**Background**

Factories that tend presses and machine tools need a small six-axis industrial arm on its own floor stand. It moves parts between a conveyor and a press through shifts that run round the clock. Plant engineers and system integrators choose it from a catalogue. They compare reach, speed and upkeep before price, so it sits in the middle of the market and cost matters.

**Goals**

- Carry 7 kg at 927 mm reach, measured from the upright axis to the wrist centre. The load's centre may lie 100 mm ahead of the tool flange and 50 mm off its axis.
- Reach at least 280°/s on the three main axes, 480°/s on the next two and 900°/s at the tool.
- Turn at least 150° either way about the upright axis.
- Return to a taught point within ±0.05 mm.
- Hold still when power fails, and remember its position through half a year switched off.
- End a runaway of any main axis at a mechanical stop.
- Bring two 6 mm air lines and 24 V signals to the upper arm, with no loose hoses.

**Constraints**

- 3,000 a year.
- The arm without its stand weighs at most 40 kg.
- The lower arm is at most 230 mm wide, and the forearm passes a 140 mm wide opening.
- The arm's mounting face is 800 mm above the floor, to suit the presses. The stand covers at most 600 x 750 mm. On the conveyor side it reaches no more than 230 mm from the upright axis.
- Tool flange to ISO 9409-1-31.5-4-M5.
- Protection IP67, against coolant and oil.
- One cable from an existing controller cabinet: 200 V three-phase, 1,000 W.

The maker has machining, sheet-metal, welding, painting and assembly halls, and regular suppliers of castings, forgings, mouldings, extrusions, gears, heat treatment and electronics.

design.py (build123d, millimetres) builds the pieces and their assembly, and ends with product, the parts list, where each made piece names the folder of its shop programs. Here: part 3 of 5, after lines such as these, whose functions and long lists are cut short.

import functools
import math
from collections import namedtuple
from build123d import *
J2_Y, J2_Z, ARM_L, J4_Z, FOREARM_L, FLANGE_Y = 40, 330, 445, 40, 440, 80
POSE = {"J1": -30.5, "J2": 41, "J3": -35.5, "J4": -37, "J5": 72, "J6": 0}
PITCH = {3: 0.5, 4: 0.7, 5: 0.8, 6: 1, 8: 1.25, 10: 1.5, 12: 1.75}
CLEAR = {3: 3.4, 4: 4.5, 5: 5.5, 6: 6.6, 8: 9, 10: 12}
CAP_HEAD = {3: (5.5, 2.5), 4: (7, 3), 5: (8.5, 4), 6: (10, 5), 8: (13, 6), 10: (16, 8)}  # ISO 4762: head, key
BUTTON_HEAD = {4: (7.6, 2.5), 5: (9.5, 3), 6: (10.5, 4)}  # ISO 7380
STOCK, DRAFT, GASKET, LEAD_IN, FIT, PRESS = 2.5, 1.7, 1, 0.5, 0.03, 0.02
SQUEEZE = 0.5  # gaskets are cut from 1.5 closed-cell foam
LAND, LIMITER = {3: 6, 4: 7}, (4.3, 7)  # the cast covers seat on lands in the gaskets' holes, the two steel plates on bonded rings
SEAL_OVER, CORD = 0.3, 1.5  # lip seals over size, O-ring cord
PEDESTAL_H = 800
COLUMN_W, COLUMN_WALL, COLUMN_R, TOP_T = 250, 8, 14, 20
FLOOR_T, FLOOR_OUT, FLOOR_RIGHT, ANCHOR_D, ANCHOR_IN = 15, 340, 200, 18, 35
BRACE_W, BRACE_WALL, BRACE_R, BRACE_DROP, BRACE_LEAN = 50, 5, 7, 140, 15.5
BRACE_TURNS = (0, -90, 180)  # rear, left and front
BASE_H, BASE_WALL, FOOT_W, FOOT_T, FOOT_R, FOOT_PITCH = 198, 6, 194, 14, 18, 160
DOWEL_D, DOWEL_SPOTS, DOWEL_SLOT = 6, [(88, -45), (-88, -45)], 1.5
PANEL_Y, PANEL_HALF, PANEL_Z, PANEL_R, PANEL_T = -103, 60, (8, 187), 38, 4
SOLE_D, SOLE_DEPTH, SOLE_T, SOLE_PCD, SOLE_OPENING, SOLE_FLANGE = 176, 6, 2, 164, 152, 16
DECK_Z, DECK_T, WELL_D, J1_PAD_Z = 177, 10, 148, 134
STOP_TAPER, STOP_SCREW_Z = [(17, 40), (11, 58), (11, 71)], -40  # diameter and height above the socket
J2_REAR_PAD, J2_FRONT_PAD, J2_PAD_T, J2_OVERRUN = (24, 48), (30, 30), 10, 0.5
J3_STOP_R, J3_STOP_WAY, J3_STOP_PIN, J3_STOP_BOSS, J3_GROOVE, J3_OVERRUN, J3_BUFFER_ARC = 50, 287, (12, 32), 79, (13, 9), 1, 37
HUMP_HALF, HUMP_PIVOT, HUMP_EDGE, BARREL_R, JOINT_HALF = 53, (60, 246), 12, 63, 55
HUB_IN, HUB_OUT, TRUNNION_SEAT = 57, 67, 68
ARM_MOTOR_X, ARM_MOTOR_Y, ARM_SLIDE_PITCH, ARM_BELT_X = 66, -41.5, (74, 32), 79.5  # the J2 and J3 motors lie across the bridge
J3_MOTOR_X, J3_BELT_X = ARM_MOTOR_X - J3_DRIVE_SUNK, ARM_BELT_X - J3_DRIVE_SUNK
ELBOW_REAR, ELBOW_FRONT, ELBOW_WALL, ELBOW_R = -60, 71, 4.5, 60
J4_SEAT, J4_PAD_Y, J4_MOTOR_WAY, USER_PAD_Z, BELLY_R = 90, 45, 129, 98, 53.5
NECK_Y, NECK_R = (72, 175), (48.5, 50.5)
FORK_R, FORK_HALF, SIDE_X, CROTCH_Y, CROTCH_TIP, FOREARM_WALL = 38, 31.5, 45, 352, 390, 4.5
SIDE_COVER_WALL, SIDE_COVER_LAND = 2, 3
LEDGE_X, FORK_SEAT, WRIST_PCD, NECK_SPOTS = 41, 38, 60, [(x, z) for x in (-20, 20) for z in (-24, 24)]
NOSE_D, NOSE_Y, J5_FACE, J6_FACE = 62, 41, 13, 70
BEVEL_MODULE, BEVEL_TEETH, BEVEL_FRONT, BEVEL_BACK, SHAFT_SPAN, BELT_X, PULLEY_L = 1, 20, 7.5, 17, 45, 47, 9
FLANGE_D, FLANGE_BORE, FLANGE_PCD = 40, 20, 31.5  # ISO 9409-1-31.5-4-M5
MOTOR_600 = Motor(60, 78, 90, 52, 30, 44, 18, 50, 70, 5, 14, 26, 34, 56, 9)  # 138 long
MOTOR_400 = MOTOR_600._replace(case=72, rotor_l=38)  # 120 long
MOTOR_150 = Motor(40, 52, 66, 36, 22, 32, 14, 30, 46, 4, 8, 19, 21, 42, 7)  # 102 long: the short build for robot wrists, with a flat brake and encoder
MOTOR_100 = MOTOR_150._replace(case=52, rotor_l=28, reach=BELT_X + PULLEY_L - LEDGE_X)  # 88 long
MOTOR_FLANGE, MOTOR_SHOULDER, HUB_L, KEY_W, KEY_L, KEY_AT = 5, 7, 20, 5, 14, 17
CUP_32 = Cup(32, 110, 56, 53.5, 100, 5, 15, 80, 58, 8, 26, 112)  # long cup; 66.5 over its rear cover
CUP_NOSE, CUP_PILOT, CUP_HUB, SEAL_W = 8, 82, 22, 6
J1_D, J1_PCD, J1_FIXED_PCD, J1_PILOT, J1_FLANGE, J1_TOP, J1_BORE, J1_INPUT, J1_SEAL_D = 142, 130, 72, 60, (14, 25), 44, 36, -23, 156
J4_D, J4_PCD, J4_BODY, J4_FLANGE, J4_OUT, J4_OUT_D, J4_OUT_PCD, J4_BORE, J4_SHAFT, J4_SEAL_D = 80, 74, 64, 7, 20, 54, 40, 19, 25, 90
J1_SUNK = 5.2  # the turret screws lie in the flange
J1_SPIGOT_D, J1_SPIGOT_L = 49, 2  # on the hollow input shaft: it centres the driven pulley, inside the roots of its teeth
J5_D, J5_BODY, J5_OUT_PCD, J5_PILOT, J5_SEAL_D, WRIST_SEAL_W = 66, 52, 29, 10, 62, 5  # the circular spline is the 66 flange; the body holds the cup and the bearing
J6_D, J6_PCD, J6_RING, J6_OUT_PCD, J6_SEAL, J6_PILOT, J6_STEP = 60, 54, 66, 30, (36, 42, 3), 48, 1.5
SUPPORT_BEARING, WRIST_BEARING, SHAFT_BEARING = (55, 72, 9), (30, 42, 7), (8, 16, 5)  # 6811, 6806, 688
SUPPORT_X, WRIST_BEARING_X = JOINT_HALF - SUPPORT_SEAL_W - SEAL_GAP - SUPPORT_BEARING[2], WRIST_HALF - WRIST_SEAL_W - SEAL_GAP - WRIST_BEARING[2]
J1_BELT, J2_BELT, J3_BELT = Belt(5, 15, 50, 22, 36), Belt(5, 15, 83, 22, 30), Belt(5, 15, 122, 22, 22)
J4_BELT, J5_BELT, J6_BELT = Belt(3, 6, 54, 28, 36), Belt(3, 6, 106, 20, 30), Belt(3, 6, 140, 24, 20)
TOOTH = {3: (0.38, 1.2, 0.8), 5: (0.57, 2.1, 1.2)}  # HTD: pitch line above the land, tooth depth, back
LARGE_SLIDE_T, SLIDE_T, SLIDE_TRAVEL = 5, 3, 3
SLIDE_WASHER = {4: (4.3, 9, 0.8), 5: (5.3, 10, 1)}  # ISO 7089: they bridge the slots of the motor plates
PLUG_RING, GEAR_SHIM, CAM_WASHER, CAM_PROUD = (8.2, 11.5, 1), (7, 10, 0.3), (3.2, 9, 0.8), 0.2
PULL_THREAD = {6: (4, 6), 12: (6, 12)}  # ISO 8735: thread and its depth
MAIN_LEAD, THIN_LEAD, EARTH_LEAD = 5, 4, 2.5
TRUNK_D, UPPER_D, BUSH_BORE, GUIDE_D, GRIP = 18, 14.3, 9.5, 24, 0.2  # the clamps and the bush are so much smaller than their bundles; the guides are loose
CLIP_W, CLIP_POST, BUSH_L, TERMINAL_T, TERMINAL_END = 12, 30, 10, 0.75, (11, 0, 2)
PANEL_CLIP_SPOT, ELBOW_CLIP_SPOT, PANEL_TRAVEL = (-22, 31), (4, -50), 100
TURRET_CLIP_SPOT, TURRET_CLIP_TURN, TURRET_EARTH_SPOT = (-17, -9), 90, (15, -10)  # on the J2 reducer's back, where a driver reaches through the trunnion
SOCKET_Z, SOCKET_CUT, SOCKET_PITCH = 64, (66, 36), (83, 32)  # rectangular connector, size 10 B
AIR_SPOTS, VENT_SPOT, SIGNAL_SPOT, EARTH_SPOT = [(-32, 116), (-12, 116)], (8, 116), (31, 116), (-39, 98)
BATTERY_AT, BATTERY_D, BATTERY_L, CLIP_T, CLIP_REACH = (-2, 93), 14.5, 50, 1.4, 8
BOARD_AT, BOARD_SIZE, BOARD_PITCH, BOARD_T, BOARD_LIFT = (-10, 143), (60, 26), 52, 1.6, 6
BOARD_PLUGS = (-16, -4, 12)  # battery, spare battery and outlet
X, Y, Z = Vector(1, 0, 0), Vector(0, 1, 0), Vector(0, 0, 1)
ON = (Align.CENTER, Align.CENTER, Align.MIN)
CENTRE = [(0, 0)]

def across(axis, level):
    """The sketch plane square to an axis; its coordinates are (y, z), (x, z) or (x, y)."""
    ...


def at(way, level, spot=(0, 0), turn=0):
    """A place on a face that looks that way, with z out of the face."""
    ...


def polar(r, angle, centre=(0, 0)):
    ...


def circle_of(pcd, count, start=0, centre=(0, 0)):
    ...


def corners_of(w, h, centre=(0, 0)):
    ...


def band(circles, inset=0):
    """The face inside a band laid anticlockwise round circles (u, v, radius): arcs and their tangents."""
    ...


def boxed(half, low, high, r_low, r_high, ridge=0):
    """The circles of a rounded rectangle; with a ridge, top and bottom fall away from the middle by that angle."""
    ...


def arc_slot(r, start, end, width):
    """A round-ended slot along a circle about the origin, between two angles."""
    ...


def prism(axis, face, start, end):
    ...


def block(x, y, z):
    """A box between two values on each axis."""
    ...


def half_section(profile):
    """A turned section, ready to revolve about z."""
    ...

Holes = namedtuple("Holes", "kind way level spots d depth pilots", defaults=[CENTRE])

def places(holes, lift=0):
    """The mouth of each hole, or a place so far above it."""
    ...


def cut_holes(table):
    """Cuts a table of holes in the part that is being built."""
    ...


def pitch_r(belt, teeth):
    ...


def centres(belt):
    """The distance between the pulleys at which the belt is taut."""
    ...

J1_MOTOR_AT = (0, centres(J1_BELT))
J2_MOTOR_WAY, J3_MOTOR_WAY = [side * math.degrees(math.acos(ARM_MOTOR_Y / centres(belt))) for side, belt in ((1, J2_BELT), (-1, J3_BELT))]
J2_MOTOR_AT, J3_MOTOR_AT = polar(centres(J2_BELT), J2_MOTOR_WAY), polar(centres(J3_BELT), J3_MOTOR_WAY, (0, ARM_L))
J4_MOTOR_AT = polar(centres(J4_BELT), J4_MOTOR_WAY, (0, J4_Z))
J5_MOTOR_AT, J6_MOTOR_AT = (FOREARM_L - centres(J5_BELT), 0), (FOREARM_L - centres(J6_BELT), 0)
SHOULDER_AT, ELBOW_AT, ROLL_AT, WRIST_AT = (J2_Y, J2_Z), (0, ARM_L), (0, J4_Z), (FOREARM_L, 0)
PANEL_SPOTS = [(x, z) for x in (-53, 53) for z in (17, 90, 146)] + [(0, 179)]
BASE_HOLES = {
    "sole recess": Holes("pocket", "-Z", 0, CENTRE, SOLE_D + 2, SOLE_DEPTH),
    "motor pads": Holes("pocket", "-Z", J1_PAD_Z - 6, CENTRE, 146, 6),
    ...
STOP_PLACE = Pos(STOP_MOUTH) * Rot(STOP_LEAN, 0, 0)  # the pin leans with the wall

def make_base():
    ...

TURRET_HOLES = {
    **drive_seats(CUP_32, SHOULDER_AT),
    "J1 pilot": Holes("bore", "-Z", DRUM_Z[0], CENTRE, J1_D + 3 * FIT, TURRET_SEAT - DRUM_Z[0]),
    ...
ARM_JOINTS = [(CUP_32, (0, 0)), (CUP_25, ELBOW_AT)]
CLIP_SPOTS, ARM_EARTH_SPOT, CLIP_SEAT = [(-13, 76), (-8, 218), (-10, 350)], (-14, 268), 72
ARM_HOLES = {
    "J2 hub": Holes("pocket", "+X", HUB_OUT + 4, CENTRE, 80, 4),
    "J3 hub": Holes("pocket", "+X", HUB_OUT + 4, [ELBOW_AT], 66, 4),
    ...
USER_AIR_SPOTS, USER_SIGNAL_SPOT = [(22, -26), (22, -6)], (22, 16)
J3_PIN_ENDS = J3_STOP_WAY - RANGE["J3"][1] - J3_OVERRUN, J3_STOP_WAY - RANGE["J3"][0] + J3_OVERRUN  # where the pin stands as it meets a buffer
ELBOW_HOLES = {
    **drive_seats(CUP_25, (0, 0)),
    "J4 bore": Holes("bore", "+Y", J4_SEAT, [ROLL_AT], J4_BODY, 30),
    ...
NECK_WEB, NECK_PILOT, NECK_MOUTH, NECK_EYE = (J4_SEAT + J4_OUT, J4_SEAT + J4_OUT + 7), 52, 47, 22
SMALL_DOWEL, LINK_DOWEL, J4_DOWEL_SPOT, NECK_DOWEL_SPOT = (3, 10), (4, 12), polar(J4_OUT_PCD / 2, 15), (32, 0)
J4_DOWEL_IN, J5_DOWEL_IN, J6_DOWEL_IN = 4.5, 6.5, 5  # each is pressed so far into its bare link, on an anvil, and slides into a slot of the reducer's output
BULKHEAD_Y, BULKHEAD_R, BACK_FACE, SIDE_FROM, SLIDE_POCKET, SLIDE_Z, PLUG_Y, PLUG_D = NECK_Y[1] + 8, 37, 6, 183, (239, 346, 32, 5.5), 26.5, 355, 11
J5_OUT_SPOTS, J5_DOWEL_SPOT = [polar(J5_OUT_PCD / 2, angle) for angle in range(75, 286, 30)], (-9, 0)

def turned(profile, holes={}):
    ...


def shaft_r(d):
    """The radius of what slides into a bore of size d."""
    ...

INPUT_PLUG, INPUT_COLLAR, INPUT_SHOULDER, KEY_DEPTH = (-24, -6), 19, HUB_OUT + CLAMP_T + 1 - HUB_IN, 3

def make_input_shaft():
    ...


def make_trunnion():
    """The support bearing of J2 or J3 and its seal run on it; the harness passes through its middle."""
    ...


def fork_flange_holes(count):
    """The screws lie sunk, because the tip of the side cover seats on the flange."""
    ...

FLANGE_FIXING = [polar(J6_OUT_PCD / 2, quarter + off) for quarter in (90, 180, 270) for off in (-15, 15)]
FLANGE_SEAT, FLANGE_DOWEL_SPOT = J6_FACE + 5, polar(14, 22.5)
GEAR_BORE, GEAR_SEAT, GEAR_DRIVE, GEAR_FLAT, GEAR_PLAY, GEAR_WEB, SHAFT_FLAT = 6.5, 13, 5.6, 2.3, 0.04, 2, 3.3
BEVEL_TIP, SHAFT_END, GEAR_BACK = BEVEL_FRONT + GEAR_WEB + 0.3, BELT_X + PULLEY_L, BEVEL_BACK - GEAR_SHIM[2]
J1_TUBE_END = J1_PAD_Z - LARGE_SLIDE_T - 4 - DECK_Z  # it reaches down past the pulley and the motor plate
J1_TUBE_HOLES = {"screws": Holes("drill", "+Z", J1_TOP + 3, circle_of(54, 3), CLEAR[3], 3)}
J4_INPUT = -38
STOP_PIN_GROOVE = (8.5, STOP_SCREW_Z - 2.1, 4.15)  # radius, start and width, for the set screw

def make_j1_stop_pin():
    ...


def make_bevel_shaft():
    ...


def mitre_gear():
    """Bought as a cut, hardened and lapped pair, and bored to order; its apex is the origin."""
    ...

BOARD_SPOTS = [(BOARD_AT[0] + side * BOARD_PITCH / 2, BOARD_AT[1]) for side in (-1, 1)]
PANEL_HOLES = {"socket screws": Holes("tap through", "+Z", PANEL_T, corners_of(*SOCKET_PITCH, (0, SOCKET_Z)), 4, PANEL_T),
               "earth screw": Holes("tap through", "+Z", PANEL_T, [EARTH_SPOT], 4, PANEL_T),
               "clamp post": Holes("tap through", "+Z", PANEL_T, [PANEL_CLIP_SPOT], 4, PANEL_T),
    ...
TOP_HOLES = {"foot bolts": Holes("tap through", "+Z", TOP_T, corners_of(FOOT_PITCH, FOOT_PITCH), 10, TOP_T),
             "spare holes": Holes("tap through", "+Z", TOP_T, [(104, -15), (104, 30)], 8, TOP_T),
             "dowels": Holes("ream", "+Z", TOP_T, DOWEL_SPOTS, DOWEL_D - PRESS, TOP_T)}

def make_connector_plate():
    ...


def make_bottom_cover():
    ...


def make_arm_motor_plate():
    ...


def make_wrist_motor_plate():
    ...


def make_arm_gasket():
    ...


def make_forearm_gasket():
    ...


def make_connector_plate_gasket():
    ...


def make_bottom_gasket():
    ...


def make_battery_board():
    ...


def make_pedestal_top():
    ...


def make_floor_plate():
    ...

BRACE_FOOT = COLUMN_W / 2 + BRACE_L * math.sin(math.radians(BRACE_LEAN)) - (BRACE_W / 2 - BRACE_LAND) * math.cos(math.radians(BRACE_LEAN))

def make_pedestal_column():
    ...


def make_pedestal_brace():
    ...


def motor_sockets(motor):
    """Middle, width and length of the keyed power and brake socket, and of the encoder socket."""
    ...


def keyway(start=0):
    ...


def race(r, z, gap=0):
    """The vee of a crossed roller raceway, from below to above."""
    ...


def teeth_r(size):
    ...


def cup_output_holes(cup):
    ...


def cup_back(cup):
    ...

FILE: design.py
J2_BACK_HOLES = {"clip": Holes("tap through", "-Z", cup_back(CUP_32), [TURRET_CLIP_SPOT], 4, 6), "earth": Holes("tap through", "-Z", cup_back(CUP_32), [TURRET_EARTH_SPOT], 4, 8)}


def cup_circular_spline(cup, back_holes={}):
    """With the rear cover, which is its pilot and carries the far bearing of the input shaft."""
    low, r, floor = -cup.length, teeth_r(cup.size) + 0.2, -cup.teeth_end - 0.5
    return turned([(cup.d / 2, low + 14), (cup.d / 2, low, 0.5), (CUP_PILOT / 2, low), (CUP_PILOT / 2, cup_back(cup), 0.8), (0, cup_back(cup)), (0, floor - 4.5), (6.05, floor - 4.5), (6.05, floor),
                   (r - 2, floor), (r, floor + 0.4), (r, low + 14)], {"screws": Holes("drill", "+Z", 0, circle_of(cup.pcd, 12), CLEAR[cup.screw], cup.length), **back_holes})


def cup_flexspline(cup):
    r, wall, bore = cup.out_d / 2, teeth_r(cup.size), CUP_HUB / 2 + 0.05
    return turned([(cup.out_bore / 2, 0, 0.5), (cup.out_bore / 2, -5.5), (bore, -5.5), (bore, -16), (wall - 2.5, -16), (wall - 1, -19), (wall - 1, -cup.teeth_end), (wall, -cup.teeth_end), (wall, -18.5),
                   (r, -17.5), *race(r, -12.5), (r, 0, 0.8)], cup_output_holes(cup))


CUP_INPUT_HOLES = {"draw screw": Holes("tap through", "+Z", INPUT_PLUG[0] - 1, CENTRE, 5, 11)}


def cup_wave_generator(cup):
    """Its hollow hub runs in the rear cover and in the output flange."""
    (plug, mouth), end, cam, s = INPUT_PLUG, -cup.teeth_end, teeth_r(cup.size) - 1.1, MOTOR_600.shaft / 2
    with BuildPart() as generator:
        revolve(half_section([(0, end - 4.5), (6, end - 4.5), (6, end + 4), (cam - 8, end + 4), (cam - 8, end + 1), (cam, end + 1), (cam, end + 11), (cam - 8, end + 11), (cam - 8, end + 8),
                              (CUP_HUB / 2, end + 8), (CUP_HUB / 2, mouth), (s, mouth, 0.3), (s, plug - 1), (0, plug - 1)]), Axis.Z)
        add(keyway(plug - 1), mode=Mode.SUBTRACT)
        cut_holes(CUP_INPUT_HOLES)
    return generator.part


# J1: a hollow hat unit; the circular spline stands on z = 0
J1_FIXED_HOLES = {"base": Holes("tap through", "-Z", 0, circle_of(J1_FIXED_PCD, 12, 15), 5, 11.5)}
J1_OUTPUT_HOLES = {"turret": Holes("drill", "-Z", J1_FLANGE[0], circle_of(J1_PCD, 12, 15), CLEAR[5], 11), "heads": Holes("sink", "-Z", J1_FLANGE[0], circle_of(J1_PCD, 12, 15), 9, J1_SUNK),
                   "tube": Holes("tap through", "+Z", J1_TOP, J1_TUBE_HOLES["screws"].spots, 3, 6)}
J1_INPUT_HOLES = {"pulley": Holes("tap through", "-Z", J1_INPUT, circle_of(43, 6), 3, 8)}


def j1_circular_spline():
    r = teeth_r(32) + 0.2
    return turned([(27.05, -3), (J1_PILOT / 2, -3, 0.5), (J1_PILOT / 2, 0), (44, 0), (49, 8), (55, 9), *race(55, 19.5), (55, 24), (r, 24), (r, 12), (27.05, 12)], J1_FIXED_HOLES)


def j1_flexspline():
    """With the outer ring of the output bearing, and the cover that carries the shaft."""
    (low, high), r = J1_FLANGE, teeth_r(32)
    return turned([(J1_D / 2, high, 0.5), (J1_D / 2, low, 0.8), (55.05, low), *race(55, 19.5, 0.05), (55.05, high), (r, high + 1), (r, 13), (r - 1, 13), (r - 1, J1_TOP - 7), (22.05, J1_TOP - 7),
                   (22.05, J1_TOP), (44, J1_TOP, 1), (44, high + 5), (55, high + 3), (56.5, high)], J1_OUTPUT_HOLES)


def j1_wave_generator():
    cam, spigot, shoulder = teeth_r(32) - 1.1, shaft_r(J1_SPIGOT_D), J1_INPUT + J1_SPIGOT_L + 0.5
    return turned([(J1_BORE / 2, J1_INPUT), (spigot, J1_INPUT, 0.5), (spigot, shoulder), (27, shoulder, 0.5), (27, 13), (cam, 13), (cam, 23), (22, 23), (22, J1_TOP - 1), (J1_BORE / 2, J1_TOP - 1)], J1_INPUT_HOLES)


# J4: a hollow unit; its flange seats on z = 0
J4_OUTPUT_HOLES = {"neck": Holes("tap through", "+Z", J4_OUT, circle_of(J4_OUT_PCD, 12), 3, 7), "dowel": Holes("slot", "+Z", J4_OUT, [J4_DOWEL_SPOT], SMALL_DOWEL[0], SMALL_DOWEL[1] - J4_DOWEL_IN + 1)}
J4_FLAT = 11.6


def j4_circular_spline():
    r, out, body = teeth_r(17) + 0.2, J4_OUT_D / 2, J4_BODY / 2
    return turned([(body, J4_OUT - 3, 0.5), (body, J4_FLANGE), (J4_D / 2, J4_FLANGE, 0.8), (J4_D / 2, 0), (body, 0), (body, -28, 0.8), (J4_SHAFT / 2 + 0.05, -28), (J4_SHAFT / 2 + 0.05, -21), (r, -21), (r, -10),
                   (out + 0.05, -10), *race(out, 12, 0.05), (out + 0.05, J4_OUT - 3)], {"screws": Holes("drill", "+Z", J4_FLANGE, circle_of(J4_PCD, 12), CLEAR[3], J4_FLANGE)})


def j4_flexspline():
    r, out, bore = teeth_r(17), J4_OUT_D / 2, J4_SHAFT / 2 + 0.05
    return turned([(14.5, J4_OUT), (14.5, J4_OUT - 2), (bore, J4_OUT - 2), (bore, 7), (r - 0.8, 7), (r - 0.8, -19), (r, -19), (r, 7), (out, 7), *race(out, 12), (out, J4_OUT, 0.5)], J4_OUTPUT_HOLES)


def j4_wave_generator():
    cam, s = teeth_r(17) - 0.9, J4_SHAFT / 2
    with BuildPart() as generator:
        revolve(half_section([(J4_BORE / 2, J4_INPUT), (s, J4_INPUT, 0.4), (s, -19), (cam, -19), (cam, -12), (s, -12), (s, J4_OUT - 3), (J4_BORE / 2, J4_OUT - 3)]), Axis.Z)
        add(block((J4_FLAT, 15), (-9, 9), (J4_INPUT, J4_INPUT + PULLEY_L)), mode=Mode.SUBTRACT)
    return generator.part


# J5, a long cup, and J6, a flat one; z runs from the wrist centre
J5_OUTPUT_HOLES = {"wrist": Holes("tap through", "-Z", J5_FACE, J5_OUT_SPOTS, 4, 7.2), "dowel": Holes("slot", "-Z", J5_FACE, [J5_DOWEL_SPOT], LINK_DOWEL[0], LINK_DOWEL[1] - J5_DOWEL_IN + 0.5)}
J6_OUTPUT_HOLES = {"flange": Holes("tap through", "+Z", J6_FACE, FLANGE_FIXING, 3, 7), "dowel": Holes("slot", "+Z", J6_FACE, [FLANGE_DOWEL_SPOT], SMALL_DOWEL[0], SMALL_DOWEL[1] - J6_DOWEL_IN + 0.5),
                   "oil plug": Holes("tap through", "+Z", J6_FACE + 2, CENTRE, 6, 11)}
J5_CUP = (J5_FACE + 7, SHAFT_SPAN - 2)


def j5_circular_spline():
    r, (start, end) = teeth_r(17) + 0.2, J5_CUP
    return turned([(J5_BODY / 2, J5_FACE + 1, 0.8), (20.05, J5_FACE + 1), *race(20, J5_FACE + 4, 0.05), (20.05, start - 0.3), (r + 1, start - 0.3), (r + 1, end - 6.5), (r, end - 6.5), (r, end + 0.3), (10, end + 0.3), (10, 40),
                   (4.05, 40), (4.05, SHAFT_SPAN), (J5_D / 2, SHAFT_SPAN), (J5_D / 2, FORK_SEAT), (J5_BODY / 2, FORK_SEAT)], fork_flange_holes(8))


def j5_flexspline():
    r, (start, end) = teeth_r(17), J5_CUP
    return turned([(0, J5_FACE - 3), (J5_PILOT / 2, J5_FACE - 3, 0.5), (J5_PILOT / 2, J5_FACE), (20, J5_FACE, 0.3), *race(20, J5_FACE + 4), (20, start), (r, start), (r, end), (r - 0.8, end), (r - 0.8, start + 0.8), (0, start + 0.8)], J5_OUTPUT_HOLES)


def j5_wave_generator():
    cam, end = teeth_r(17) - 0.9, J5_CUP[1]
    with BuildPart() as generator:
        revolve(half_section([(0, end - 6.5), (cam, end - 6.5), (cam, end), (12, end), (12, 39.5), (4, 39.5), (4, SHAFT_SPAN + 0.2), (5.2, SHAFT_SPAN + 0.2), (5.2, BELT_X), (4, BELT_X), (4, SHAFT_END, 0.4), (0, SHAFT_END)]), Axis.Z)
        add(block((SHAFT_FLAT, 6), (-6, 6), (BELT_X, SHAFT_END)), mode=Mode.SUBTRACT)
    return generator.part


def j6_circular_spline():
    r, pilot, low, high = teeth_r(17) + 0.2, J6_PILOT / 2, SHAFT_SPAN - J6_STEP, J6_RING - J6_STEP
    return turned([(shaft_r(J6_PILOT), J6_RING, 0.3), (shaft_r(J6_PILOT), high), (J6_D / 2, high, 0.3), (J6_D / 2, low, 0.3), (pilot, low, 0.3), (pilot, SHAFT_SPAN + 0.3), (r, SHAFT_SPAN + 0.3), (r, 54), (r + 1, 54), (r + 1, 59.3),
                   (18.05, 59.3), *race(18, 62.5, 0.05), (18.05, J6_RING)], {"screws": Holes("drill", "+Z", high, circle_of(J6_PCD, 6, 30), CLEAR[3], high - low)})


def j6_flexspline():
    r = teeth_r(17)
    return turned([(0, J6_FACE + 2), (0, 61), (5.5, 61), (5.5, 58), (r - 0.7, 58), (r - 0.7, 47.5), (r, 47.5), (r, 58.7), (18, 58.7), *race(18, 62.5), (18, J6_FACE, 0.3), (FLANGE_BORE / 2, J6_FACE), (FLANGE_BORE / 2, J6_FACE + 2, 0.4)], J6_OUTPUT_HOLES)


def j6_wave_generator():
    cam = teeth_r(17) - 0.8
    with BuildPart() as generator:
        revolve(half_section([(0, BELT_X), (7, BELT_X), (7, 48), (cam, 48), (cam, 53), (7, 53), (7, SHAFT_END + CAM_PROUD), (0, SHAFT_END + CAM_PROUD)]), Axis.Z)
        with BuildSketch(Plane.XY.offset(BELT_X)):
            Circle(MOTOR_150.shaft / 2)
            split(bisect_by=Plane.YZ.offset(SHAFT_FLAT + FIT / 2), keep=Keep.BOTTOM)
        extrude(amount=PULLEY_L + CAM_PROUD, mode=Mode.SUBTRACT)
    return generator.part

# ---------------------------------------------------------------- bought: belts, bearings, seals
# Pulleys are bored to order, and lip seals are moulded to order; balls, cages and garter springs are not drawn
def toothed_belt(belt):
    """The driven pulley turns about the origin, the driver lies along +x."""
    (land, depth, back), c = TOOTH[belt.pitch], centres(belt)
    r1, r2 = pitch_r(belt, belt.driven), pitch_r(belt, belt.driver)
    lean = math.asin((r1 - r2) / c)
    wrap, run = r1 * (math.pi / 2 + lean), c * math.cos(lean)

    def point(s, h):  # s along the upper half from the far side of the driven pulley, h inside the pitch line
        if s < wrap:
            return polar(r1 - h, 180 - math.degrees(s / r1))
        if s < wrap + run:
            return polar(s - wrap, -math.degrees(lean), polar(r1 - h, 90 - math.degrees(lean)))
        return polar(r2 - h, 90 - math.degrees(lean + (s - wrap - run) / r2), (c, 0))

    form = [(0.14, land + depth - 0.15), (0.3, land), (0.7, land), (0.86, land + depth - 0.15)]
    upper = [point((k + part) * belt.pitch, h) for k in range(belt.teeth) for part, h in form if k + part < belt.teeth / 2]
    inside = Wire.make_polygon(upper + [(x, -y) for x, y in upper[::-1]])
    with BuildPart() as loop:
        extrude(Face(band([(0, 0, r1 + back), (c, 0, r2 + back)]).outer_wire(), [inside]), amount=belt.width, dir=Z)
    return loop.part


def pulley(belt, teeth, bore, length, flanged, cuts=(), hub=0):
    """Its teeth begin right on top of its hub. Only the motor's pulley has flanges, so that the slack belt slides onto the other; the long J6 belt is guided at both ends."""
    land, depth, _ = TOOTH[belt.pitch]
    tip = pitch_r(belt, teeth) - land
    form = [(0.19, tip - depth), (0.34, tip), (0.66, tip), (0.81, tip - depth)]
    with BuildPart() as wheel:
        with BuildSketch(Plane.XY.offset(hub)):
            Polygon(*[polar(r, 360 * (k + part) / teeth) for k in range(teeth) for part, r in form], align=None)
        extrude(amount=length - hub)
        if flanged:
            for start, end in ((hub, hub + 1), (hub + belt.width + 2, length)):
                with Locations((0, 0, start)):
                    Cylinder(tip + 1.2, end - start, align=ON)
        if hub:
            Cylinder(bore / 2 + 6, hub, align=ON)
        Hole(bore / 2)
        add(cuts, mode=Mode.SUBTRACT)
    return wheel.part


def arm_pulley(teeth, flanged, shoulder, belt_x=ARM_BELT_X):
    """Keyed, with a lead-in; its hub lifts the belt over the output screws, and the end washer lies in a recess."""
    hub = belt_x - 0.5 - flanged - shoulder
    mouth = Solid.make_cone(MOTOR_600.shaft / 2 + LEAD_IN, MOTOR_600.shaft / 2, LEAD_IN)
    return pulley(J2_BELT, teeth, MOTOR_600.shaft, belt_x + J2_BELT.width + 1.5 - shoulder, flanged, [keyway(), mouth, Solid.make_cylinder(10, 5, Plane.XY.offset(HUB_L))], hub)


def grub_hole(belt, teeth, flat):
    root = pitch_r(belt, teeth) - TOOTH[belt.pitch][0]
    return Holes("tap through", "+X", root, [(0, PULLEY_L / 2)], 3, root - flat)


def small_pulley(belt, teeth, flanged, bore=MOTOR_150.shaft, flat=SHAFT_FLAT):
    """A flat in its bore carries the torque; the set screw takes up the play and holds it lengthwise."""
    blank = pulley(belt, teeth, bore, PULLEY_L, flanged)
    with BuildPart() as wheel:
        add(blank)
        with BuildSketch():
            Circle(bore / 2 + 0.5)
            split(bisect_by=Plane.YZ.offset(flat + FIT / 2))
        extrude(amount=PULLEY_L)
        cut_holes({"set screw": grub_hole(belt, teeth, flat)})
    return wheel.part


J1_PULLEY_SUNK = 4


def j1_driven_pulley():
    screw = Solid.revolve(half_section([(0, 0), (3, 0), (3, J1_PULLEY_SUNK), (CLEAR[3] / 2, J1_PULLEY_SUNK), (CLEAR[3] / 2, HUB_L), (0, HUB_L)]), 360, Axis.Z)
    return pulley(J1_BELT, J1_BELT.driven, J1_BORE, HUB_L, False, [Solid.make_cylinder(J1_SPIGOT_D / 2, J1_SPIGOT_L, Plane.XY.offset(HUB_L - J1_SPIGOT_L))] + [Pos(spot) * screw for spot in J1_INPUT_HOLES["pulley"].spots])


def bearing_outer(size):
    bore, outside, width = size
    r = bore / 2 + (outside - bore) / 6 + 0.05
    return turned([(r, 0), (outside / 2, 0, 0.3), (outside / 2, width, 0.3), (r, width), (r, 0.75 * width), (r + width / 4, width / 2), (r, width / 4)])


def bearing_inner(size):
    bore, outside, width = size
    r = bore / 2 + (outside - bore) / 6
    return turned([(r, 0), (bore / 2, 0, 0.3), (bore / 2, width, 0.3), (r, width), (r, 0.75 * width), (r + width / 4, width / 2), (r, width / 4)])


def lip_seal(shaft, outside, width):
    """Its air side is z = 0."""
    r, out, k = shaft / 2, (outside + SEAL_OVER) / 2, min(1, width / 5, (outside - shaft) / 10)
    wall = 1.5 * k
    return turned([(r + k, 0), (out, 0), (out, width, 0.4), (out - wall, width), (out - wall, wall), (r + 2 * k, wall), (r + 2 * k, width - k), (r + 0.6 * k, width - k), (r - 0.2, width - 2 * k), (r + k, wall)])


def o_ring(r, cord):
    with BuildPart() as ring:
        Torus(r, cord / 2)
    return ring.part


def tube(bore, outside, length):
    return turned([(bore / 2, 0), (outside / 2, 0), (outside / 2, length), (bore / 2, length)])


# ---------------------------------------------------------------- bought: screws and fittings
def keyed(profile, top, key, depth):
    """A turned part with a hexagon socket in its top."""
    with BuildPart() as part:
        revolve(half_section(profile), Axis.Z)
        with BuildSketch(Plane.XY.offset(top)):
            RegularPolygon(key / 2, 6, major_radius=False)
        extrude(amount=-depth, mode=Mode.SUBTRACT)
    return part.part


def with_hexagon(profile, flats, height):
    """A turned part with a hexagon that stands on z = 0."""
    with BuildPart() as part:
        with BuildSketch():
            RegularPolygon(flats / 2, 6, major_radius=False)
            Circle(flats / 2 - 0.8, mode=Mode.SUBTRACT)
        extrude(amount=height)
        revolve(half_section(profile), Axis.Z)
    return part.part


@functools.cache
def cap_screw(d, length):
    head, key = CAP_HEAD[d]
    return keyed([(0, -length), (d / 2, -length, 0.1 * d), (d / 2, 0), (head / 2, 0), (head / 2, d, 0.08 * d), (0, d)], d, key, 0.55 * d)


@functools.cache
def button_screw(d, length):
    head, key = BUTTON_HEAD[d]
    r, top = head / 2, 0.55 * d
    return keyed([(0, -length), (d / 2, -length, 0.1 * d), (d / 2, 0), (r, 0), (r, 0.18 * top), (0.82 * r, 0.64 * top), (0.48 * r, top), (0, top)], top, key, 0.4 * d)


def set_screw(d=3, length=4):
    return keyed([(0, -length), (d / 2, -length, 0.12 * d), (d / 2, 0), (0, 0)], 0, d / 2, length / 2)


def screw_plug():
    return keyed([(0, -8), (4, -8, 0.6), (4, 0), (6, 0), (6, 3, 0.5), (0, 3)], 3, 4, 4)


def stop_pad(size):
    with BuildPart() as pad:
        with BuildSketch():
            RectangleRounded(*size, 2)
        extrude(amount=J2_PAD_T)
        chamfer(pad.edges().group_by(Axis.Z)[-1], 1)
    return pad.part


J3_BUFFER_T = J3_GROOVE[1] - 0.5


def stop_buffer():
    """As it lies in its groove; the pin, on the x axis, meets its hollow end."""
    with BuildPart() as buffer:
        extrude(arc_slot(J3_STOP_R, -5, J3_BUFFER_ARC, J3_GROOVE[0]), amount=J3_BUFFER_T / 2, both=True)
        split(bisect_by=across("Y", 3), keep=Keep.BOTTOM)
        with Locations((J3_STOP_R, 0)):
            Hole(J3_STOP_PIN[0] / 2)
    return buffer.part


def relief_valve():
    return with_hexagon([(0, 8), (3, 8), (3, -9), (5, -9, 0.5), (5, 0), (6.6, 0), (6.6, 11), (5, 11), (5, 12.5), (6.6, 12.5), (6.6, 15.5, 1), (0, 15.5)], 14, 6)


def air_fitting():
    return with_hexagon([(1.3, -13), (4, -13), (4, -9), (5, -9, 0.5), (5, 0), (6.6, 0), (6.6, 12, 0.6), (4, 12), (4, 14), (5.5, 14), (5.5, 15.5), (3, 15.5), (3, 4), (1.3, 4)], 14, 6)


def signal_socket():
    return with_hexagon([(0, -13), (4.5, -13), (4.5, -9), (6, -9, 0.5), (6, 0), (8, 0), (8, 15, 1), (0, 15)], 17, 4)


def standoff(d, flats, height, depth):
    r, body = d / 2, flats / 2 - 0.25
    return with_hexagon([(0, -PANEL_T), (r, -PANEL_T, 0.3), (r, 0), (body, 0), (body, height), (r, height), (r, height - depth), (0, height - depth)], flats, height)


def sealing_plug():
    return turned([(0, 0), (PLUG_D / 2 + 0.5, 0, 1), (PLUG_D / 2 + 0.5, 7), (3, 7), (3, 3), (0, 3)])


def lock_nut():
    return with_hexagon([(2, 0), (3.3, 0), (3.3, 5, 0.5), (2, 5)], 7, 3.2)


def ring_terminal():
    """Its wire leaves along x."""
    end, _, r = TERMINAL_END
    with BuildPart() as terminal:
        with BuildSketch():
            Circle(4)
            Rectangle(end - 4, 2.8, align=(Align.MIN, Align.CENTER))
            Circle(2.15, mode=Mode.SUBTRACT)
        extrude(amount=TERMINAL_T)
        with BuildSketch(Plane.YZ.offset(end)), Locations((0, r + 0.05)):
            Circle(r)
            Circle(r - TERMINAL_T, mode=Mode.SUBTRACT)
        extrude(amount=-4.8)
    return terminal.part


def cable_bush():
    r = NECK_MOUTH / 2 + 0.5
    return turned([(BUSH_BORE / 2, 0, 1.5), (r, 0, 1), (r, BUSH_L, 1), (BUSH_BORE / 2, BUSH_L, 1.5)])


@functools.cache
def dowel(d, length):
    lead = min(0.1 * d, 0.6)
    return turned([(0, 0), (d / 2, 0, lead), (d / 2, length, lead), (0, length)])


def pull_holes(d, length):
    thread, depth = PULL_THREAD[d]
    return {"puller": Holes("tap", "+Z", length, CENTRE, thread, depth)}


@functools.cache
def pull_dowel(d, length):
    """A puller screws into its outer end."""
    return turned([(0, 0), (d / 2, 0, 0.6), (d / 2, length, 0.3), (0, length)], pull_holes(d, length))


def p_clip(d, width, screw):
    """Its screw is at the origin, and its eye, which lies along y, toward -x."""
    reach = d / 2 + CLIP_REACH
    with BuildPart() as clip:
        with BuildSketch(Plane.XZ):
            with Locations((-reach, 0)):
                Rectangle(reach + 5, 2 * CLIP_T, align=(Align.MIN, Align.MIN))
            with Locations((-reach, d / 2 + CLIP_T)):
                Circle(d / 2 + CLIP_T)
                Circle(d / 2, mode=Mode.SUBTRACT)
        extrude(amount=width / 2, both=True)
        Hole(screw / 2 + 0.2)
    return clip.part


def battery():
    return turned([(0, -BATTERY_L / 2), (BATTERY_D / 2, -BATTERY_L / 2, 0.5), (BATTERY_D / 2, BATTERY_L / 2, 0.5), (0, BATTERY_L / 2)])


SOCKET_FLANGE, SOCKET_H, SOCKET_IN, HOOD, HOOD_END, GLAND_END, SUPPLY_D = 4, 22, 12, (73, 50), 64, 118, 30


def socket_gasket():
    """It lies 1 deep in the housing's flange, inside the screws."""
    with BuildPart() as gasket:
        with BuildSketch(Plane.XY.offset(1)):
            RectangleRounded(SOCKET_CUT[0] + 9, SOCKET_CUT[1] + 9, 7)
            RectangleRounded(SOCKET_CUT[0] + 2, SOCKET_CUT[1] + 2, 4, mode=Mode.SUBTRACT)
        extrude(amount=-1.3)
    return gasket.part


def robot_socket():
    """The bulkhead housing with its insert; the plate's face is z = 0."""
    seal = socket_gasket()
    with BuildPart() as housing:
        with BuildSketch():
            RectangleRounded(94, HOOD[1] + 4, 4)
            with Locations(*corners_of(*SOCKET_PITCH)):
                Circle(CLEAR[4] / 2, mode=Mode.SUBTRACT)
        extrude(amount=SOCKET_FLANGE)
        with BuildSketch():
            RectangleRounded(*HOOD, 6)
        extrude(amount=SOCKET_H)
        with BuildSketch(Plane.XY.offset(-SOCKET_IN)):
            RectangleRounded(SOCKET_CUT[0] - 1, SOCKET_CUT[1] - 1, 3)
        extrude(amount=SOCKET_IN + SOCKET_H + 10)
        add(seal, mode=Mode.SUBTRACT)
    return housing.part


def robot_hood():
    with BuildPart() as hood:
        with BuildSketch(Plane.XY.offset(SOCKET_H)):
            RectangleRounded(*HOOD, 6)
        extrude(amount=HOOD_END - SOCKET_H)
        add(prism("Y", band(boxed(HOOD[0] / 2 + 1, 0, HOOD_END + 0.5, 2, 14)), -30, 30), mode=Mode.INTERSECT)
        with BuildSketch(Plane.XY.offset(HOOD_END)):
            RegularPolygon(21, 6, major_radius=False, rotation=30)
        extrude(amount=10)
        revolve(half_section([(0, HOOD_END), (19, HOOD_END), (19, 84), (22, 84, 1), (22, 106, 2), (19, 108), (19, GLAND_END, 2), (0, GLAND_END)]), Axis.Z)
        with BuildSketch(Plane.XY.offset(SOCKET_H)):
            RectangleRounded(SOCKET_CUT[0] - 1, SOCKET_CUT[1] - 1, 3)
        extrude(amount=10, mode=Mode.SUBTRACT)
    return hood.part


def locking_lever():
    """Swings on the housing and hooks over the hood."""
    side = band([(-6, 13, 6), (6, 13, 6), (8, 40, 7), (-29, 66, 4), (-33, 64, 4), (-24, 30, -10)])
    with BuildPart() as lever:
        add(prism("Y", side, -HOOD[1] / 2 - 3, HOOD[1] / 2 + 3))
        add(block((-50, 40), (-HOOD[1] / 2, HOOD[1] / 2), (0, HOOD_END + 3)), mode=Mode.SUBTRACT)
    return lever.part


def supply_cable():
    """Its first stretch; it runs on to the controller."""
    with BuildPart() as lead:
        with BuildSketch(Plane.XY.offset(GLAND_END)):
            Circle(SUPPLY_D / 2)
        revolve(axis=Axis((0, -260, GLAND_END), X), revolution_arc=25)
    return lead.part


B = Pos(0, 0, PEDESTAL_H)
T = B * Rot(0, 0, POSE["J1"])
L = T * Pos(0, J2_Y, J2_Z) * Rot(-POSE["J2"], 0, 0)
U = L * Pos(0, 0, ARM_L) * Rot(POSE["J3"], 0, 0)
R = U * Pos(0, 0, J4_Z) * Rot(0, POSE["J4"], 0)
W = R * Pos(0, FOREARM_L, 0) * Rot(POSE["J5"], 0, 0)
F = W * Rot(0, POSE["J6"], 0)
FRAMES = {"base": B, "turret": T, "lower arm": L, "elbow": U, "forearm": R, "wrist": W, "flange": F}

J1_FIXED, J1_OUT = B * Pos(0, 0, DECK_Z), T * Pos(0, 0, DECK_Z)
J1_MOTOR = B * at("+Z", J1_PAD_Z - LARGE_SLIDE_T, J1_MOTOR_AT)
J1_PULLEY = B * at("+Z", DECK_Z + J1_INPUT + J1_SPIGOT_L - HUB_L, turn=90)
J2_FIXED, J2_OUT = T * at("+X", HUB_IN, SHOULDER_AT), L * at("+X", HUB_IN)
J3_FIXED, J3_OUT = U * at("+X", HUB_IN, turn=-90), L * at("+X", HUB_IN, ELBOW_AT)
J2_MOTOR, J3_MOTOR = [L * at("+X", x, spot, -90) for x, spot in ((ARM_MOTOR_X, J2_MOTOR_AT), (J3_MOTOR_X, J3_MOTOR_AT))]
BIG_ROTORS = [J1_MOTOR * Rot(0, 0, 90), J2_MOTOR * Rot(0, 0, 90 + J2_MOTOR_WAY + 180 / J2_BELT.driver), J3_MOTOR * Rot(0, 0, 90 + J3_MOTOR_WAY)]
J2_WAVE, J3_WAVE = J2_OUT * Rot(0, 0, J2_MOTOR_WAY), J3_OUT * Rot(0, 0, J3_MOTOR_WAY)
KEYED_SHAFTS = BIG_ROTORS + [wave * Pos(0, 0, INPUT_SHOULDER - MOTOR_SHOULDER) for wave in (J2_WAVE, J3_WAVE)]
SUPPORTS = [L * at("-X", -SUPPORT_X, centre) for _, centre in ARM_JOINTS]
J1_STOP = B * STOP_PLACE
J3_BUFFERS = [U * at("+X", J3_GROOVE[1] - J3_BUFFER_T / 2 - JOINT_HALF, turn=end) * Rot(flip, 0, 0) for end, flip in zip(J3_PIN_ENDS, (180, 0))]
J4_FIXED, J4_OUTPUT = U * at("+Y", J4_SEAT, ROLL_AT), R * at("+Y", J4_SEAT)
J4_WAVE = J4_FIXED * Rot(0, 0, -J4_MOTOR_WAY)
J5_FIXED, PIVOT, NOSE = R * at("+X", 0, WRIST_AT), R * at("-X", 0, WRIST_AT), W * at("+Y", 0)
SMALL_MOTORS = [U * at("+Y", J4_PAD_Y - SLIDE_T, J4_MOTOR_AT, 90), R * at("+X", LEDGE_X, J5_MOTOR_AT, -90), R * at("-X", -LEDGE_X, J6_MOTOR_AT, -90)]
SMALL_ROTORS = [SMALL_MOTORS[0] * Rot(0, 0, -90 - J4_MOTOR_WAY), SMALL_MOTORS[1] * Rot(0, 0, 180), SMALL_MOTORS[2] * Rot(0, 0, 180)]
BEVELS = [PIVOT * Rot(0, 0, 90), NOSE * Rot(0, 0, 180 / BEVEL_TEETH + POSE["J5"])]
J5_WAVE = J5_FIXED * Rot(0, 0, 8 * 360 / J5_BELT.driven)
SMALL_PULLEYS = [rotor * Pos(0, 0, motor.reach - PULLEY_L) for rotor, motor in zip(SMALL_ROTORS, (MOTOR_150, MOTOR_100, MOTOR_100))] + [J5_WAVE * Pos(0, 0, BELT_X), BEVELS[0] * Pos(0, 0, BELT_X)]
J4_PULLEY = J4_WAVE * Pos(0, 0, J4_INPUT)
PANEL = B * at("-Y", PANEL_Y - GASKET)
PANEL_FACE = PANEL * Pos(0, 0, PANEL_T)
SOCKET = PANEL_FACE * Pos(0, SOCKET_Z)
CLAMP_POST = PANEL * at("-Z", 0, PANEL_CLIP_SPOT, 90)
LOWER_GUIDE, ARM_CLAMP, UPPER_GUIDE = [L * place for place in places(ARM_HOLES["clip screws"])]
CLAMPS = [CLAMP_POST * Pos(0, 0, CLIP_POST), J2_FIXED * at("-Z", cup_back(CUP_32), TURRET_CLIP_SPOT, TURRET_CLIP_TURN), ARM_CLAMP, U * at("-Y", ELBOW_REAR, ELBOW_CLIP_SPOT, -90)]
EARTHS = [PANEL * at("-Z", 0, EARTH_SPOT, 90), L * at("-X", -CLIP_SEAT, ARM_EARTH_SPOT, 90), J2_FIXED * at("-Z", cup_back(CUP_32), TURRET_EARTH_SPOT, -90)]
PLUG_SEAT = T * places(TURRET_HOLES["leak test port"])[0]
SHAFT_BEARINGS = [bevel * Pos(0, 0, z) for bevel in BEVELS for z in (BEVEL_BACK, SHAFT_SPAN - SHAFT_BEARING[2])]


def screws(frame, holes, grip, length):
    """Cap screws in a pattern of tapped holes, through so much metal."""
    return [frame * place * cap_screw(holes.d, length) for place in places(holes, grip)]


def slide_washers(frame, holes, plate):
    """Washers over the slots of a motor plate so thick."""
    return [frame * place * tube(*SLIDE_WASHER[holes.d]) for place in places(holes, plate)]


def slide_screws(frame, holes, plate, length):
    return screws(frame, holes, plate + SLIDE_WASHER[holes.d][2], length)


def pinned(frame, holes, size):
    """A pull dowel that stands on the floor of its hole."""
    return frame * places(holes, -holes.depth)[0] * pull_dowel(*size)


def spot_of(frame, point=(0, 0, 0)):
    return list((frame * Pos(point)).position)


def way_of(frame, way=Z):
    return list(((frame * Pos(way)).position - frame.position).normalized())


def station(body, point, way, frame=None):
    """A place and heading on a lead's way, given in its link's frame or in another."""
    frame = frame or FRAMES[body]
    return [body, spot_of(frame, point), way_of(frame, way)]


def in_lane(*stretches):
    """One lead of a bundle. Each stretch is the bundle's stations and the lead's lane there; the lanes follow the bends without twisting."""
    through, side, last = [], X, Y
    for stations, (u, v) in stretches:
        for body, spot, way in stations:
            ahead = Vector(way)
            side, last = side - (last + ahead) * side.dot(ahead) / (1 + last.dot(ahead)), ahead
            through.append([body, list(Vector(spot) + u * side + v * side.cross(ahead)), way])
    return through


def plug(body, frame, motor, which, face):
    middle, width, length = motor_sockets(motor)[which]
    return station(body, middle + face * (length if face.Z else width) / 2, -face, frame)


def harness():
    """Fifteen leads rise through J1, fourteen cross the middle of J2, nine that of J3, and four run through J4."""
    eye = lambda body, clip, d, way: [station(body, (-d / 2 - CLIP_REACH, on * way.Y, d / 2 + CLIP_T), way, clip) for on in ([0] if d == GUIDE_D else [-3, 3])]
    run = lambda body, *rows: [station(body, *row) for row in rows]
    inner = PANEL_Y - GASKET - PANEL_T
    pin = lambda x, z: station("base", (x, inner + SOCKET_IN, SOCKET_Z + z), Y)
    # One clamp on each link parts the twist of the joints, and a loop or bow lies slack between each two. The loop in the base also lets the connector plate be drawn out.
    rise = [*eye("base", CLAMPS[0], TRUNK_D, Y), *run("base", ((-71, -24, 40), Y), ((-35, 6, 36), (1, -0.2, 0)), ((0, 0, 76), Z), ((0, 0, DECK_Z + J1_TUBE_END), Z)),
            *run("turret", ((0, 0, DECK_Z + J1_TOP), Z), ((-22, -38, 298), Z)), *eye("turret", CLAMPS[1], TRUNK_D, -Y)]
    trunk = [*rise, *run("turret", ((-36, 48, 335), (-1, 0.3, -0.2)), ((-64, J2_Y + 2, J2_Z + 2), (-1, -0.1, 0))), station("lower arm", (-90, -10, 27), (0, -0.3, 1)), *eye("lower arm", LOWER_GUIDE, GUIDE_D, -Y),
             station("lower arm", (-86, -52, 148), Z), *eye("lower arm", ARM_CLAMP, TRUNK_D, -Y)]
    upper = [station("lower arm", (-87, -60, 286), Z), *eye("lower arm", UPPER_GUIDE, GUIDE_D, -Y), station("lower arm", (-86, -8, ARM_L - 32), (0, 0.5, 1)),
             *run("elbow", ((-JOINT_HALF, 0, 0), X), ((-25, -36, -18), (0, -1, -0.5))), *eye("elbow", CLAMPS[3], UPPER_D, Y), station("elbow", (35, -78, -6), Z)]
    roll = [*run("elbow", ((10, -84, 24), (-1, 0, 0.1)), ((-16, -58, 36), Y), ((-4, 29, 39), Y), ((0, J4_SEAT + J4_INPUT, J4_Z), Y)),
            *run("forearm", ((0, NECK_WEB[0] + 1, 0), Y), ((19, 134, -1), (1, 0.3, 0.3)), ((32, 138, 17), Z), ((-4, 138, 39), -X), ((-39, 139, 2), -Z),
                 ((-16, 136, -32), X), ((4, 143, -17), (0.2, 0.4, 1)), ((0, NECK_Y[1] - BUSH_L + 1, 0), Y), ((0, BULKHEAD_Y, 0), Y))]
    core, earth_lanes = circle_of(MAIN_LEAD, 2), circle_of(MAIN_LEAD + EARTH_LEAD, 2, 90)
    ring, upper_ring, roll_ring = [circle_of(d + GRIP - THIN_LEAD, count, first) for d, count, first in ((TRUNK_D, 11, 155), (UPPER_D, 8, 140), (BUSH_BORE, 4, 225))]
    start = lambda lane: pin(16 + 1.5 * lane[0], -lane[1] - 4)
    leads = []
    for which, large, finish in ((0, MAIN_LEAD, "orange plastic"), (1, THIN_LEAD, "green plastic")):  # power with brake, then encoder
        side, lanes = 1 - 2 * which, ring[6:8] if which else core
        loop = run("base", ((42, -52 - 6 * which, 90), Z), ((54, -16, 124 + 6 * which), Y), ((56, 17, 80 - 20 * which), -Z))  # slack for the connector plate's travel
        leads.append((large, finish, [pin(30, 7 * which - 13), *loop, plug("base", J1_MOTOR, MOTOR_400, which, X)]))
        back = lambda k: station("lower arm", (-80 + 3 * k, -51, 256 - 2 * k), -Y)
        leads.append((large, finish, [start(lanes[0]), *in_lane((trunk, lanes[0])), back(which), *run("lower arm", ((-78 + 5 * which, -78, 222), -Z), ((-88 + 5 * which, -70, 172), -Z)),
                                      plug("lower arm", J2_MOTOR, MOTOR_600, which, -Z)]))
        leads.append((large, finish, [start(lanes[1]), *in_lane((trunk, lanes[1])), back(2 + which), plug("lower arm", J3_MOTOR, MOTOR_400, which, -Z)]))
        to_elbow = lambda k, *more: [start(ring[k]), *in_lane((trunk, ring[k]), (upper, upper_ring[k]), *more)]
        leads.append((THIN_LEAD, finish, [*to_elbow(which), station("elbow", (16, -78 - 5 * which, 38), (-0.6, 0, 1)), plug("elbow", SMALL_MOTORS[0], MOTOR_150, which, -Z)]))
        leads.append((THIN_LEAD, finish, [*to_elbow(2 + which, (roll, roll_ring[2 * which])), *[station("forearm", (19 - 20 * which, y, 24 * side), Y) for y in (238, 273)], plug("forearm", SMALL_MOTORS[1], MOTOR_100, which, Z)]))
        leads.append((THIN_LEAD, finish, [*to_elbow(4 + which, (roll, roll_ring[1 + 2 * which])), station("forearm", (-7 * side, 215, -5 * side), Y), plug("forearm", SMALL_MOTORS[2], MOTOR_100, which, Z)]))
    users = zip([*AIR_SPOTS, SIGNAL_SPOT], [*USER_AIR_SPOTS, USER_SIGNAL_SPOT], ring[:7:-1], [*upper_ring[:5:-1], *CENTRE])
    for k, ((x, z), (u, y), lane, upper_lane) in enumerate(users):
        through = [station("base", (x, inner + 13, z), Y), station("base", (8 + 6 * k, -58, 78), -Z), *in_lane((trunk, lane), (upper, upper_lane)),
                   station("elbow", (32, -78 + 5 * k, 34), Z), station("elbow", (u, y - 20 - 5 * k, USER_PAD_Z - 32 - 5 * k), Y), station("elbow", (u, y, USER_PAD_Z - 13), Z)]
        leads.append((THIN_LEAD, "black rubber" if k == 2 else "blue plastic", through))
    on_plate, on_arm, on_turret = [station(body, TERMINAL_END, -X, frame) for body, frame in zip(("base", "lower arm", "turret"), EARTHS)]
    leads += [(EARTH_LEAD, "#b5c820 plastic", through) for through in (
        [pin(-13, 6), *run("base", ((-27, -77, 74), -X), ((EARTH_SPOT[0], -89, 74), -Y)), on_plate],
        [start(earth_lanes[0]), *in_lane((trunk, earth_lanes[0])), on_arm], [start(earth_lanes[1]), *in_lane((rise, earth_lanes[1])), station("turret", (-13, 43, 343), Y), on_turret])]
    board = PANEL_Y - GASKET + BOARD_LIFT + BOARD_T
    cell, (inlet, _, outlet) = PANEL_Y - GASKET + CLIP_T + BATTERY_D / 2, [BOARD_AT[0] + x for x in BOARD_PLUGS]
    for u, colour in ((-1, "red"), (1, "black")):
        ways = [[station("base", (BATTERY_AT[0] - BATTERY_L / 2, cell, BATTERY_AT[1] + 3 * u), -X), station("base", (u - 43, -74, 116), Z), station("base", (inlet + u, board, BOARD_AT[1]), -Y)]]
        ways += [[station("base", (outlet + x, board, BOARD_AT[1] - u), Y), station("base", (11 + x, -76 - u, 112), -Z), station("base", (20 + x, inner + SOCKET_IN, SOCKET_Z + 13 + u), -Y)] for x in range(-5, 6, 2)]
        leads += [(1.2, colour + " plastic", through) for through in ways]
    return [{"d": d, "finish": finish, "through": through} for d, finish, through in leads]


def threads(*tables, male=False):
    """The tapped holes of a bought part."""
    return [{"male": male, "d": holes.d, "pitch": 1 if holes.kind == "tap fine" else PITCH[holes.d], "from": spot_of(place), "to": spot_of(place, (0, 0, -holes.depth))}
            for table in tables for holes in table.values() if holes.kind.startswith("tap") for place in places(holes)]


def stud(d, length, kind="tap"):
    return threads({"stud": Holes(kind, "+Z", 0, CENTRE, d, length)}, male=True)


def copies(*names):
    """Names of copies: "Screw" is the first, ("Screw", 4) the first four, ("Screw", 5, 8) the fifth to the eighth."""
    spans = [(name, 1, 1) if isinstance(name, str) else (name[0], 1, name[1]) if len(name) == 2 else name for name in names]
    return [f"{name}-{k}" for name, first, last in spans for k in range(first, last + 1)]


def nth(k, *names):
    return [f"{name}-{k}" for name in names]


def put(names, frame=None, way=Z, travel=60):
    return {"put": names} | ({"from": way_of(frame, way), "travel": travel} if frame else {})


def put_along(names, frame, *moves):
    return {"put": names, "path": [list((frame * Pos(move)).position - frame.position) for move in moves]}


if __name__ == "__main__":
    brace, trunnion, wrist_slide, arm_gasket, forearm_gasket = make_pedestal_brace(), make_trunnion(), make_wrist_motor_plate(), make_arm_gasket(), make_forearm_gasket()
    bevel_gear, bevel_shaft, input_shaft, arm_slide, limiter = mitre_gear(), make_bevel_shaft(), make_input_shaft(), make_arm_motor_plate(), tube(*LIMITER, GASKET)
    tip_grip = SIDE_X + GASKET + SIDE_COVER_LAND - FORK_SEAT
    assembly = Compound(children=[
        make_floor_plate(),  # Floor plate-1
        Pos(0, 0, FLOOR_T) * make_pedestal_column(),  # Pedestal column-1
        *[Rot(0, 0, turn) * Pos(0, -BRACE_FOOT, FLOOR_T) * Rot(-BRACE_LEAN, 0, 0) * brace for turn in BRACE_TURNS],  # Pedestal brace
        B * Pos(0, 0, -TOP_T) * make_pedestal_top(),  # Pedestal top-1
        *[B * Pos(*spot, -9) * dowel(DOWEL_D, 16) for spot in TOP_HOLES["dowels"].spots],  # Foot dowel
        *[B * Pos(*spot, FOOT_T - 1) * tube(10.5, 20, 2) for spot in TOP_HOLES["foot bolts"].spots],  # Foot washer
        *screws(B * Pos(0, 0, -TOP_T), TOP_HOLES["foot bolts"], FOOT_T + 1, 35),  # Foot bolt
        B * make_base(),  # Base-1
        B * Pos(0, 0, SOLE_DEPTH - GASKET - SQUEEZE) * make_bottom_gasket(),  # Bottom gasket-1
        B * Pos(0, 0, SOLE_DEPTH - GASKET - SOLE_T) * make_bottom_cover(),  # Bottom cover-1
        *[B * place * button_screw(4, 8) for place in places(BASE_HOLES["sole screws"], GASKET + SOLE_T)],  # Bottom cover screw
        *[B * place * limiter for name in ("sole screws", "panel screws") for place in places(BASE_HOLES[name])],  # Gasket spacer
        B * at("-Y", PANEL_Y) * make_connector_plate_gasket(),  # Connector plate gasket-1
        PANEL * make_connector_plate(),  # Connector plate-1
        *[PANEL_FACE * Pos(spot) * button_screw(4, 12) for spot in PANEL_SPOTS],  # Connector plate screw
        PANEL_FACE * Pos(EARTH_SPOT) * button_screw(4, 10),  # Earth screw-1
        *[place * ring_terminal() for place in EARTHS],  # Earth terminal
        EARTHS[0] * Pos(0, 0, TERMINAL_T) * lock_nut(),  # Earth nut-1
        EARTHS[1] * Pos(0, 0, TERMINAL_T) * cap_screw(4, 8),  # Arm earth screw-1
        EARTHS[2] * Pos(0, 0, TERMINAL_T) * cap_screw(4, 8),  # Turret earth screw-1
        SOCKET * robot_socket(),  # Robot connector socket-1
        SOCKET * socket_gasket(),  # Robot connector gasket-1
        SOCKET * locking_lever(),  # Robot connector lever-1
        SOCKET * robot_hood(),  # Robot connector hood-1
        SOCKET * supply_cable(),  # Supply cable-1
        *screws(PANEL, PANEL_HOLES["socket screws"], SOCKET_FLANGE, 8),  # Socket screw
        *[place * air_fitting() for place in [PANEL * p for p in places(PANEL_HOLES["air ports"])] + [U * p for p in places(ELBOW_HOLES["air ports"])]],  # Air fitting
        PANEL_FACE * Pos(VENT_SPOT) * relief_valve(),  # Relief valve-1
        *[place * signal_socket() for place in (PANEL_FACE * Pos(SIGNAL_SPOT), U * at("+Z", USER_PAD_Z, USER_SIGNAL_SPOT))],  # Signal socket
        *[PANEL * at("-Z", 0, spot) * standoff(3, 5.5, BOARD_LIFT, 5.2) for spot in BOARD_SPOTS],  # Board standoff
        CLAMP_POST * standoff(4, 8, CLIP_POST, 8),  # Harness standoff-1
        PANEL * at("-Z", -BOARD_LIFT, BOARD_AT) * make_battery_board(),  # Battery board-1
        *[PANEL * at("-Z", -BOARD_LIFT - BOARD_T, spot) * cap_screw(3, 6) for spot in BOARD_SPOTS],  # Board screw
        PANEL * Pos(*BATTERY_AT, -CLIP_T - BATTERY_D / 2) * Rot(0, 90, 0) * battery(),  # Encoder battery-1
        PANEL * at("-Z", 0, PANEL_HOLES["battery clip"].spots[0], -90) * p_clip(BATTERY_D, 9, 3),  # Battery clip-1
        PANEL * at("-Z", -2 * CLIP_T, PANEL_HOLES["battery clip"].spots[0]) * cap_screw(3, 6),  # Battery clip screw-1

        B * at("-Z", BASE_H) * lip_seal(J1_D, J1_SEAL_D, SEAL_W),  # J1 seal-1
        J1_STOP * make_j1_stop_pin(),  # J1 stop pin-1
        J1_STOP * at("+Y", STOP_PIN_GROOVE[0] + 8, (0, STOP_SCREW_Z)) * set_screw(4, 8),  # Stop pin set screw with thread lock-1
